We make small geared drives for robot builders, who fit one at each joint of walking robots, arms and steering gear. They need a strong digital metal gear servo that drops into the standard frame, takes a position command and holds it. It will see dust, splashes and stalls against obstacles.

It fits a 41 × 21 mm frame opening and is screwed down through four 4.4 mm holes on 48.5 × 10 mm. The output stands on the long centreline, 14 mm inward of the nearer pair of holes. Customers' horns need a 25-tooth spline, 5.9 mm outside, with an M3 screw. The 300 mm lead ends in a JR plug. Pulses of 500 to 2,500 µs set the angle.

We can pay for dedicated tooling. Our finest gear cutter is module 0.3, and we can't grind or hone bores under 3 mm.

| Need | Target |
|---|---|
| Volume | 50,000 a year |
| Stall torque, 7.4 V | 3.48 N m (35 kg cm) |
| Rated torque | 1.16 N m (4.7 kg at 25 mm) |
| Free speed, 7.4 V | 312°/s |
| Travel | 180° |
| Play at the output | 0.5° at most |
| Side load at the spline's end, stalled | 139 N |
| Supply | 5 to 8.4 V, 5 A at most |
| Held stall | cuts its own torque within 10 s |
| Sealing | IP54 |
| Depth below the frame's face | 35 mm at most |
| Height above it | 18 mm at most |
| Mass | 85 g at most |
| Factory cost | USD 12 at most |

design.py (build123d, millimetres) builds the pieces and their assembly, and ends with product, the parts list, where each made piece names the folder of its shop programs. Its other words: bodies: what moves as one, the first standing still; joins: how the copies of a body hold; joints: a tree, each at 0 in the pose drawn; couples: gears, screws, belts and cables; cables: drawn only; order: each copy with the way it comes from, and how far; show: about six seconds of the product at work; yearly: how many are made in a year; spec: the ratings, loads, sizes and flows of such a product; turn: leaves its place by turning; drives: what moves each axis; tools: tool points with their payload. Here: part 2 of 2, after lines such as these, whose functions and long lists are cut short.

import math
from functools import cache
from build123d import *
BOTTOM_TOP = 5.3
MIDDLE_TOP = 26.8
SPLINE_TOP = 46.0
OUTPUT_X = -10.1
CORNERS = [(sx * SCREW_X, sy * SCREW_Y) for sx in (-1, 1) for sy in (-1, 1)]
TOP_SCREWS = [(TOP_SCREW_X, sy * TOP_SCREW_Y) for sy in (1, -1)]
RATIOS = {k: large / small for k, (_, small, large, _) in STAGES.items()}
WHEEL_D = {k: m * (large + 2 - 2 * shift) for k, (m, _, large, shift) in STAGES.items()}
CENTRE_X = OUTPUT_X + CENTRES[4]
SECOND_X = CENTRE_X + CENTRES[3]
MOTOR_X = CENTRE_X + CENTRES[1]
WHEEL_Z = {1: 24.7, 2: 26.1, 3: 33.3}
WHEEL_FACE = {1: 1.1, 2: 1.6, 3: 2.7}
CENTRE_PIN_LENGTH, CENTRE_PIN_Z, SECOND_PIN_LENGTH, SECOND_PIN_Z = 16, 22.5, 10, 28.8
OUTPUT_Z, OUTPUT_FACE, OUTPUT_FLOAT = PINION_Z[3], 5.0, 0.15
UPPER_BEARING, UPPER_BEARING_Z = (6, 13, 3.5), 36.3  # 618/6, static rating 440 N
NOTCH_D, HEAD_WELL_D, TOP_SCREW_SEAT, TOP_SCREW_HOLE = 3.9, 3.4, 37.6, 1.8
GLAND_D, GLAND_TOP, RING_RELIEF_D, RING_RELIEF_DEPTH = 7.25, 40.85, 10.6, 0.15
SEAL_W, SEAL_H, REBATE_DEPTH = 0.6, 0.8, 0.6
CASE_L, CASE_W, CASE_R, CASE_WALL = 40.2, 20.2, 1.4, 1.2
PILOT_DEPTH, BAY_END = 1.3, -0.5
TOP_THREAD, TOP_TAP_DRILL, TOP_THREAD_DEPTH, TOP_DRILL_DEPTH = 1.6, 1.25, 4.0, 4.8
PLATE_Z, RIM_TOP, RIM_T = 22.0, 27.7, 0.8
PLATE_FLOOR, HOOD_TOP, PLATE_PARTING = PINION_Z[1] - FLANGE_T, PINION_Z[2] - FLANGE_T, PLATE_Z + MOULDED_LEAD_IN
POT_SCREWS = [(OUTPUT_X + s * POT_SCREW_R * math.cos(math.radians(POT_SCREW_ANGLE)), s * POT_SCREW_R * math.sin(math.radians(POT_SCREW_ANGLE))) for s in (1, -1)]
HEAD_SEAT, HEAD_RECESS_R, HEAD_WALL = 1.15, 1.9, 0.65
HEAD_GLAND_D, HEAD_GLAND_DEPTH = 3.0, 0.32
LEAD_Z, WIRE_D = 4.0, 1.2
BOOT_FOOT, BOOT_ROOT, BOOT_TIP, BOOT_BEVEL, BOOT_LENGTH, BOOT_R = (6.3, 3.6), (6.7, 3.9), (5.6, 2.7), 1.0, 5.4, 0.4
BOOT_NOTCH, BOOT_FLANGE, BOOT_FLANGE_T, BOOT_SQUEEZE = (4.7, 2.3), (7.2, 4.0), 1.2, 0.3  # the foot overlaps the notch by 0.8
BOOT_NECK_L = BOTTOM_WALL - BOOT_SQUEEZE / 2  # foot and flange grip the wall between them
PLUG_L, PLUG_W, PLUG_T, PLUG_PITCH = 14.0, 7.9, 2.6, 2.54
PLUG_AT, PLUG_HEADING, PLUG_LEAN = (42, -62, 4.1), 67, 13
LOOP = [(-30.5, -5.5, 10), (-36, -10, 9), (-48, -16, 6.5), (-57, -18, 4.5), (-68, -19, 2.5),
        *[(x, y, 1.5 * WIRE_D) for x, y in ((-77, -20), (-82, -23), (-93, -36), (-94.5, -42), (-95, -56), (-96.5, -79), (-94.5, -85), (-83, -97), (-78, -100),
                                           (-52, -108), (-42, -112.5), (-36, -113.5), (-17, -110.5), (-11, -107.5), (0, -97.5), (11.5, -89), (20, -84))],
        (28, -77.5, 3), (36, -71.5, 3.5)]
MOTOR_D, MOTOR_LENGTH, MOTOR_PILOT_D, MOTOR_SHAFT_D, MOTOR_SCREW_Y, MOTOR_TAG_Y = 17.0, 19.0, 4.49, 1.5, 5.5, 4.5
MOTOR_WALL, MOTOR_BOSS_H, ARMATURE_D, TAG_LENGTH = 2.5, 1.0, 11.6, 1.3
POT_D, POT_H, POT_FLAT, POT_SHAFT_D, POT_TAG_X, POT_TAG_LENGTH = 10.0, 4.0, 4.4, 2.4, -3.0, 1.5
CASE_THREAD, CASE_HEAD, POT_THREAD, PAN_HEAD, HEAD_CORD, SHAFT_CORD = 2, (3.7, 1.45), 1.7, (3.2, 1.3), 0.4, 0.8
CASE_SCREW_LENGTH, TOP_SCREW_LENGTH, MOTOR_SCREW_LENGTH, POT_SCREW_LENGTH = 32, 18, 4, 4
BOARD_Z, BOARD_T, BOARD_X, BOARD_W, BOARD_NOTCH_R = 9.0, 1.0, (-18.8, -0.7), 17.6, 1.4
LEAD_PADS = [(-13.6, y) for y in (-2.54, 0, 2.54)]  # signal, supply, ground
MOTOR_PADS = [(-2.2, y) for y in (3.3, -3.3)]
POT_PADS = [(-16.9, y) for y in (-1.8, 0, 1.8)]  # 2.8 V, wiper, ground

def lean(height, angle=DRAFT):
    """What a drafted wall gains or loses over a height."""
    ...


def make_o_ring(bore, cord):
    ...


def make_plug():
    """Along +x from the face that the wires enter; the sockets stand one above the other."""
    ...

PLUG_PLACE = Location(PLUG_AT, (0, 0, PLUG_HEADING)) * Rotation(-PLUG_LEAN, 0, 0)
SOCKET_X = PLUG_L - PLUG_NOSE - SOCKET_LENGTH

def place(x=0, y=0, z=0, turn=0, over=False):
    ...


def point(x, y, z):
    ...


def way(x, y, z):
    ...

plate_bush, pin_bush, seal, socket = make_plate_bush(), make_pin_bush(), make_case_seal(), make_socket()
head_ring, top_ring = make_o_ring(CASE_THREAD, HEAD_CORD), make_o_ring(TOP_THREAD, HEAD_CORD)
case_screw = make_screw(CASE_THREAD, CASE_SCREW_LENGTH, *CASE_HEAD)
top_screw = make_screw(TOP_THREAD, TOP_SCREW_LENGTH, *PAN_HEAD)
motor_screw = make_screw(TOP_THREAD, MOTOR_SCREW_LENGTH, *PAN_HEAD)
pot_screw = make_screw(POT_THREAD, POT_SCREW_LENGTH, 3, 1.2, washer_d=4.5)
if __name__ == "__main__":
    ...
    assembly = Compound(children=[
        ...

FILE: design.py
        *[place(z=z) * seal for z in (MIDDLE_TOP - REBATE_DEPTH / 2, BOTTOM_TOP + REBATE_DEPTH / 2)],  # Case seal
        place(OUTPUT_X, 0, GLAND_TOP - 0.45) * make_o_ring(UPPER_BEARING[0], SHAFT_CORD),  # Shaft O-ring-1
        *[place(x, y, HEAD_SEAT + HEAD_GLAND_DEPTH / 2) * head_ring for x, y in CORNERS],  # Screw O-ring
        *[place(x, y, TOP_SCREW_SEAT - HEAD_GLAND_DEPTH / 2) * top_ring for x, y in TOP_SCREWS],  # Top screw O-ring
        *[place(x, y, HEAD_SEAT, over=True) * case_screw for x, y in CORNERS],  # Case screw
        *[place(x, y, TOP_SCREW_SEAT, 30) * top_screw for x, y in TOP_SCREWS],  # Top screw
        *[place(MOTOR_X, y, PLATE_FLOOR) * motor_screw for y in (MOTOR_SCREW_Y, -MOTOR_SCREW_Y)],  # Motor screw
        *[place(x, y, PLATE_Z - POT_H, over=True) * pot_screw for x, y in POT_SCREWS],  # Potentiometer screw
        PLUG_PLACE * make_plug(),  # Plug-1
        *[PLUG_PLACE * Pos(SOCKET_X, 0, k * PLUG_PITCH) * socket for k in (-1, 0, 1)],  # Plug socket
    ])


def lead_wire(k, colour):
    """Wire k (-1, 0, 1) of the flat lead: from its pad through the boot, round the loop on edge, to its socket."""
    pad_x, pad_y = LEAD_PADS[k + 1]
    y, boot_inside = k * WIRE_D, -CASE_L / 2 + BOOT_NECK_L + BOOT_FLANGE_T
    heading = list(Vector(1, 0, 0).rotate(Axis.Z, PLUG_HEADING))
    tip = point(-CASE_L / 2 - BOOT_LENGTH, y, LEAD_Z)
    socket_at = [list((PLUG_PLACE * Pos(x, 0, k * pitch)).position) for x, pitch in ((-4.5, 1.8), (0, PLUG_PITCH), (SOCKET_X, PLUG_PITCH))]
    run = [tip, *([x0, y0, z0 + y] for x0, y0, z0 in LOOP), *socket_at[:2]]
    through = [["case", point(pad_x, pad_y, BOARD_Z), way(0, 0, -1)], ["case", point(boot_inside, y, LEAD_Z), way(-1, 0, 0)], ["case", tip, way(-1, 0, 0)]]
    for before, here, after in zip(run, run[1:], run[2:]):
        bisector = (Vector(here) - Vector(before)).normalized() + (Vector(after) - Vector(here)).normalized()
        through.append(["case", here, list(bisector.normalized())])
    return {"d": WIRE_D, "finish": colour, "through": through + [["case", spot, heading] for spot in socket_at[1:]]}


def motor_wire(pad, colour):
    x, y = pad
    tag_y, z = math.copysign(MOTOR_TAG_Y, y), PLATE_Z - MOTOR_LENGTH - TAG_LENGTH + 0.5
    return {"d": 1.0, "finish": colour, "through": [
        ["case", point(x, y, BOARD_Z), way(0, 0, -1)], ["case", point(x, y, z + 4), way(0, 0, -1)],
        ["case", point(x + 4, y, z), way(1, 0, 0)], ["case", point(MOTOR_X - 0.15, tag_y, z), way(1, 0, 0)]]}


def pot_wire(pad, colour):
    """Folded once across the bay: over 30 mm, enough to solder it with the board lying beside the case."""
    x, y = pad
    bend, tag_x, tag_z = 2.2, OUTPUT_X + POT_TAG_X + 0.15, PLATE_Z - POT_H - POT_TAG_LENGTH + 0.2
    high_z, fold_x = tag_z - 0.4, BAY_END - bend - 1
    low_z = high_z - 2 * bend
    return {"d": 0.7, "finish": colour, "through": [
        ["case", point(x, y, BOARD_Z + BOARD_T), way(0, 0, 1)], ["case", point(x + 3.2, y, low_z), way(1, 0, 0)], ["case", point(fold_x, y, low_z), way(1, 0, 0)],
        ["case", point(fold_x + bend, y, low_z + bend), way(0, 0, 1)], ["case", point(fold_x, y, high_z), way(-1, 0, 0)], ["case", point(tag_x, y, tag_z), way(-1, 0, 0)]]}


def put(names, side=1, travel=25):
    """A step along the output axis: from the spline's side (1) or from the underside (-1)."""
    return {"put": names if isinstance(names, list) else [names], "from": way(0, 0, side), "travel": travel}


def copies(name, count):
    return [f"{name}-{k + 1}" for k in range(count)]


def hinge(name, x):
    return {"name": name, "type": "hinge", "on": "case", "moves": name, "at": point(x, 0, OUTPUT_Z), "axis": way(0, 0, 1)}


def formed_thread(d, pitch, length):
    return [{"male": True, "d": d, "pitch": -pitch, "from": [0, 0, 0], "to": [0, 0, -length]}]


MOTOR = "brushed iron-core DC motor 17 x 19, 7.4 V, 18500 rpm, stall 3.9 A and 13 mN m, knurled 1.5 mm shaft"
POT = "servo potentiometer 5 kohm, 10 mm, 220 degrees electrical, no end stops, split blade shaft"
PLUG = "JR servo plug, 3 crimp sockets at 2.54 mm, on a 300 mm lead of 22 AWG"
UPPER_BALLS = "open ball bearing 618/6 (L-1360), 6 x 13 x 3.5, static rating 440 N, radial play MC3, packed with lithium grease"
LOWER_BALLS = "open ball bearing 618/7 (L-1470), 7 x 14 x 3.5, static rating 510 N, radial play MC4, packed with lithium grease"
GEAR_STEEL = {"material": "stainless steel 420", "finish": "stainless steel"}
BLACK_NYLON = {"material": "PA6-GF30", "finish": "#2b2b2b plastic"}
SWING = 22  # gear 1 is tilted by this to pass under the hood

product = {
    "name": "35 kg cm digital servo",
    "yearly": 50000,
    "pieces": {
        "Middle case": {"folder": "middle_case", "material": "aluminium 6063-T6", "finish": "#12b4e6 anodised aluminium"},
        "Top cover": {"folder": "top_cover", **BLACK_NYLON},
        "Bottom cover": {"folder": "bottom_cover", **BLACK_NYLON},
        "Gear plate": {"folder": "gear_plate", **BLACK_NYLON},
        "Label": {"folder": "label", "material": "PET", "finish": "#58595b plastic"},
        "Cable boot": {"folder": "cable_boot", "material": "rubber NBR", "finish": "black rubber"},
        "Case seal": {"folder": "case_seal", "material": "silicone", "finish": "orange rubber"},
        "Control board": {"folder": "control_board", "material": "FR4", "finish": "green plastic"},
        "Output gear": {"folder": "output_gear", **GEAR_STEEL},
        **{f"{kind} {n}": {"folder": f"{kind.lower()}_{n}", **GEAR_STEEL} for kind in ("Pinion", "Wheel") for n in (1, 2, 3)},
        "Motor pinion": {"folder": "motor_pinion", "material": "brass C360", "finish": "brass"},
        "Plate bush": {"folder": "plate_bush", "material": "brass C360", "finish": "brass"},
        "Pin bush": {"folder": "pin_bush", "material": "brass C360", "finish": "brass"},
        "Motor can": {"bought": MOTOR, "material": "steel", "finish": "zinc steel", "grams": 13, "threads": [
            {"male": False, "d": TOP_THREAD, "pitch": 0.35, "from": [0, y, 0], "to": [0, y, 0.2 - MOTOR_WALL]} for y in (MOTOR_SCREW_Y, -MOTOR_SCREW_Y)]},
        "Motor rotor": {"bought": MOTOR, "material": "steel", "finish": "steel", "grams": 7},
        "Potentiometer": {"bought": POT, "material": "PBT-GF30", "finish": "dark green plastic", "grams": 0.8},
        "Potentiometer shaft": {"bought": POT, "material": "brass", "finish": "brass", "grams": 0.5},
        "Upper bearing inner ring": {"bought": UPPER_BALLS, "material": "bearing steel 100Cr6", "finish": "steel", "grams": 0.55},
        "Upper bearing outer ring": {"bought": UPPER_BALLS, "material": "bearing steel 100Cr6", "finish": "steel", "grams": 1.35},
        "Lower bearing inner ring": {"bought": LOWER_BALLS, "material": "bearing steel 100Cr6", "finish": "steel", "grams": 0.65},
        "Lower bearing outer ring": {"bought": LOWER_BALLS, "material": "bearing steel 100Cr6", "finish": "steel", "grams": 1.45},
        "Centre pin": {"bought": f"hardened ground straight pin, tolerance h5, 2 x {CENTRE_PIN_LENGTH}", "material": "bearing steel 100Cr6", "finish": "steel", "grams": 0.4},
        "Second pin": {"bought": f"hardened ground straight pin, tolerance h5, 2 x {SECOND_PIN_LENGTH}", "material": "bearing steel 100Cr6", "finish": "steel", "grams": 0.25},
        "Shaft O-ring": {"bought": f"ORING {UPPER_BEARING[0]}x{SHAFT_CORD}", "material": "rubber NBR", "finish": "black rubber"},
        "Screw O-ring": {"bought": f"ORING {CASE_THREAD}x{HEAD_CORD}", "material": "rubber NBR", "finish": "black rubber"},
        "Top screw O-ring": {"bought": f"ORING {TOP_THREAD}x{HEAD_CORD}", "material": "rubber NBR", "finish": "black rubber"},
        "Case screw": {"bought": f"thread-forming pan head screw 2 x {CASE_SCREW_LENGTH}, cross recess PH0, black zinc", "material": "steel", "finish": "blackened steel", "grams": 0.8,
                       "threads": formed_thread(CASE_THREAD, 0.4, CASE_SCREW_LENGTH)},
        "Top screw": {"bought": f"ISO7045 M1.6x{TOP_SCREW_LENGTH}", "finish": "stainless steel"},
        "Motor screw": {"bought": f"ISO7045 M1.6x{MOTOR_SCREW_LENGTH}"},
        "Potentiometer screw": {"bought": f"thread-forming washer head screw 1.7 x {POT_SCREW_LENGTH}, cross recess PH0, zinc plated", "material": "steel", "finish": "zinc steel", "grams": 0.15,
                                "threads": formed_thread(POT_THREAD, 0.5, POT_SCREW_LENGTH)},
        "Plug": {"bought": PLUG, "material": "PBT-GF30", "finish": "#2b2b2b plastic", "grams": 0.3},
        "Plug socket": {"bought": PLUG, "material": "brass", "finish": "nickel", "grams": 0.07},
    },
    "bodies": {
        "case": ["Middle case-1"],
        "output": ["Output gear-1", "Upper bearing inner ring-1", "Lower bearing outer ring-1", "Potentiometer shaft-1"],
        **{f"gear {n}": [f"Pinion {n}-1", f"Wheel {n}-1"] for n in (3, 2, 1)},
        "rotor": ["Motor rotor-1", "Motor pinion-1"],
    },
    "joins": [
        *([f"Pinion {n}-1", f"Wheel {n}-1", "glue"] for n in (1, 2, 3)),  # the stub's teeth carry the torque, and the bond only holds the wheel on
        ["Motor pinion-1", "Motor rotor-1", "press"],
        *([f"Plate bush-{n}", "Gear plate-1", "press"] for n in (1, 2)),
        *([f"Pin bush-{n}", "Top cover-1", "press"] for n in (1, 2)),
        ["Centre pin-1", "Plate bush-1", "press"],
        ["Second pin-1", "Plate bush-2", "press"],
        ["Upper bearing outer ring-1", "Top cover-1", "press"],
        ["Lower bearing outer ring-1", "Output gear-1", "press"],
        ["Label-1", "Top cover-1", "glue"],
        ["Motor can-1", "Middle case-1", "glue"],  # a soft sealant that leads the motor's heat into the cradle; the two screws hold the motor
    ],
    "joints": [{**hinge("output", OUTPUT_X), "range": [-90, 90]}, hinge("gear 3", CENTRE_X), hinge("gear 2", SECOND_X), hinge("gear 1", CENTRE_X), hinge("rotor", MOTOR_X)],
    "couples": [
        {"follows": "gear 3", "drive": "output", "ratio": -RATIOS[4], "between": ["Pinion 3-1", "Output gear-1"]},
        {"follows": "gear 2", "drive": "gear 3", "ratio": -RATIOS[3], "between": ["Pinion 2-1", "Wheel 3-1"]},
        {"follows": "gear 1", "drive": "gear 2", "ratio": -RATIOS[2], "between": ["Pinion 1-1", "Wheel 2-1"]},
        {"follows": "rotor", "drive": "gear 1", "ratio": -RATIOS[1], "between": ["Motor pinion-1", "Wheel 1-1"]},
    ],
    # At 7.4 V: 13 mN m x 355 x 0.76 for the four greased meshes = 3.5 N m stalled, and 18500 rpm / 355 = 313 degrees a second
    "drives": [{"joint": "output", "by": ["Motor can-1", "Motor rotor-1"], "rated": 1.16, "peak": 3.48, "speed": 312, "brake": False}],
    # The rated load hangs 25 mm from the axis, on the user's horn, which isn't drawn
    "tools": [{"on": "Output gear-1", "at": point(OUTPUT_X - 25, 0, SPLINE_TOP), "payload_kg": 4.7}],
    # Rails: 5 to 8.4 V (7.4 V, 3.9 A stalled) from the host through the plug, red and brown wire, to J1; 2.8 V, 6 mA from the regulator U2.
    # Motor: H-bridge Q1 to Q4, each gate on its own output of the drivers U3 and U4, by two 24 AWG wires from J2. Potentiometer: 2.8 V, ground and an analogue input of U1, by three wires from J3.
    # Command: orange wire to a timer input of U1, held low by R9 while the host doesn't drive it. There is no brake; the host stops the servo by cutting its supply.
    # Protection: U1 opens all four switches after 8 s of stall current in the shunt R8 (the winding has then risen by 65 K), and above 70 C at the thermistor R5.
    "cables": [
        lead_wire(-1, "#f7941d plastic"), lead_wire(0, "#e0281e plastic"), lead_wire(1, "#6b3a30 plastic"),
        *map(motor_wire, MOTOR_PADS, ("red plastic", "black plastic")),
        *map(pot_wire, POT_PADS, ("red plastic", "white plastic", "black plastic")),
    ],
    # Lubricant: 0.2 g of lithium grease with EP additive, NLGI 2, on both pins, in the gears' bores, on their thrust faces, on all teeth and on the shaft's O-ring.
    # Wiring is soldered, as in all such servos: the lead, with its boot threaded on, and the motor's wires go onto the board on the bench; the potentiometer's wires hang out
    # of the case and are soldered with the board beside it; the motor's tags stand in the open once the board is in. The plug comes crimped on the lead
    "order": [
        {"group": "gear 1", "steps": [{"put": ["Pinion 1-1"]}, put("Wheel 1-1", -1, 5)]},
        {"group": "gear 2", "steps": [{"put": ["Wheel 2-1"]}, put("Pinion 2-1", 1, 5)]},
        {"group": "gear 3", "steps": [{"put": ["Pinion 3-1"]}, put("Wheel 3-1", 1, 5)]},
        {"group": "motor", "steps": [{"put": ["Motor can-1", "Motor rotor-1"]}, put("Motor pinion-1", 1, 5)]},
        {"group": "output", "steps": [{"put": ["Output gear-1"]}, put(["Lower bearing inner ring-1", "Lower bearing outer ring-1"], -1, 5)]},
        {"group": "cover", "steps": [
            {"put": ["Top cover-1"]},
            put(copies("Pin bush", 2), -1, 15),
            put("Shaft O-ring-1", -1, 15),  # greased
            put(["Upper bearing inner ring-1", "Upper bearing outer ring-1"], -1, 15),  # pressed by its outer ring
        ]},
        {"group": "second pin", "steps": [{"put": ["Plate bush-2"]}, put("Second pin-1", 1, 5)]},
        {"group": "plate", "steps": [
            {"put": ["Gear plate-1"]},
            put("Plate bush-1", 1, 10),
            put("@second pin", 1, 10),
            {"put": ["@gear 1"], "turn": {"at": point(CENTRE_X + WHEEL_D[1] / 2, 0, WHEEL_Z[1] + WHEEL_FACE[1]), "axis": way(0, 1, 0), "angle": SWING},
             "path": [way(-3, 0, lean(3, SWING)), way(0, 0, 12)]},
            put("Centre pin-1"),  # through the greased bore of gear 1, and pressed to height with an anvil under its bush
            put("@motor", -1, 12),
            put(copies("Motor screw", 2), 1, 18),  # with threadlocker
            put(["Potentiometer-1", "Potentiometer shaft-1"], -1, 18),
            put(copies("Potentiometer screw", 2), -1),
        ]},
        {"put": ["Middle case-1"]},
        put("@plate", 1, 30),
        put("@gear 2", 1, 15),  # on its greased pin
        put("@output", 1, 15),
        put("@gear 3", 1, 20),  # on its greased pin; then all teeth are greased
        put("Case seal-1"),
        put("@cover"),
        put(copies("Top screw O-ring", 2), 1, 10),
        put(copies("Top screw", 2), 1, 30),  # with threadlocker
        put("Case seal-2", -1, 12),
        put("Control board-1", -1, 12),
        put("Cable boot-1", -1, 5),  # it comes on the board's lead, and the cover's notch slides over its neck
        {"group": "bottom", "steps": [{"put": ["Bottom cover-1"]}, put(copies("Screw O-ring", 4), -1, 5)]},
        put("@bottom", -1, 12),
        put(copies("Case screw", 4), -1, 36),
        put("Label-1", 1, 10),
        {"put": ["Plug-1", *copies("Plug socket", 3)], "from": [0, 0, 1], "travel": 15},
    ],
    "show": [{"move": {"output": 90}, "seconds": 1.2}, {"move": {"output": -90}, "seconds": 2}, {"move": {"output": 45}, "seconds": 1.6}, {"move": {"output": 0}, "seconds": 1}],
    "spec": {"grams": 67, "volts": 7.4, "ip": 54, "mates": [["Output gear-1", "M3"]], "loads": [
        {"joint": "output", "newton_metres": 3.48}, {"on": "Output gear-1", "newtons": 139, "way": [0, 0, -1], "at": point(OUTPUT_X, 0, SPLINE_TOP)}]},
}
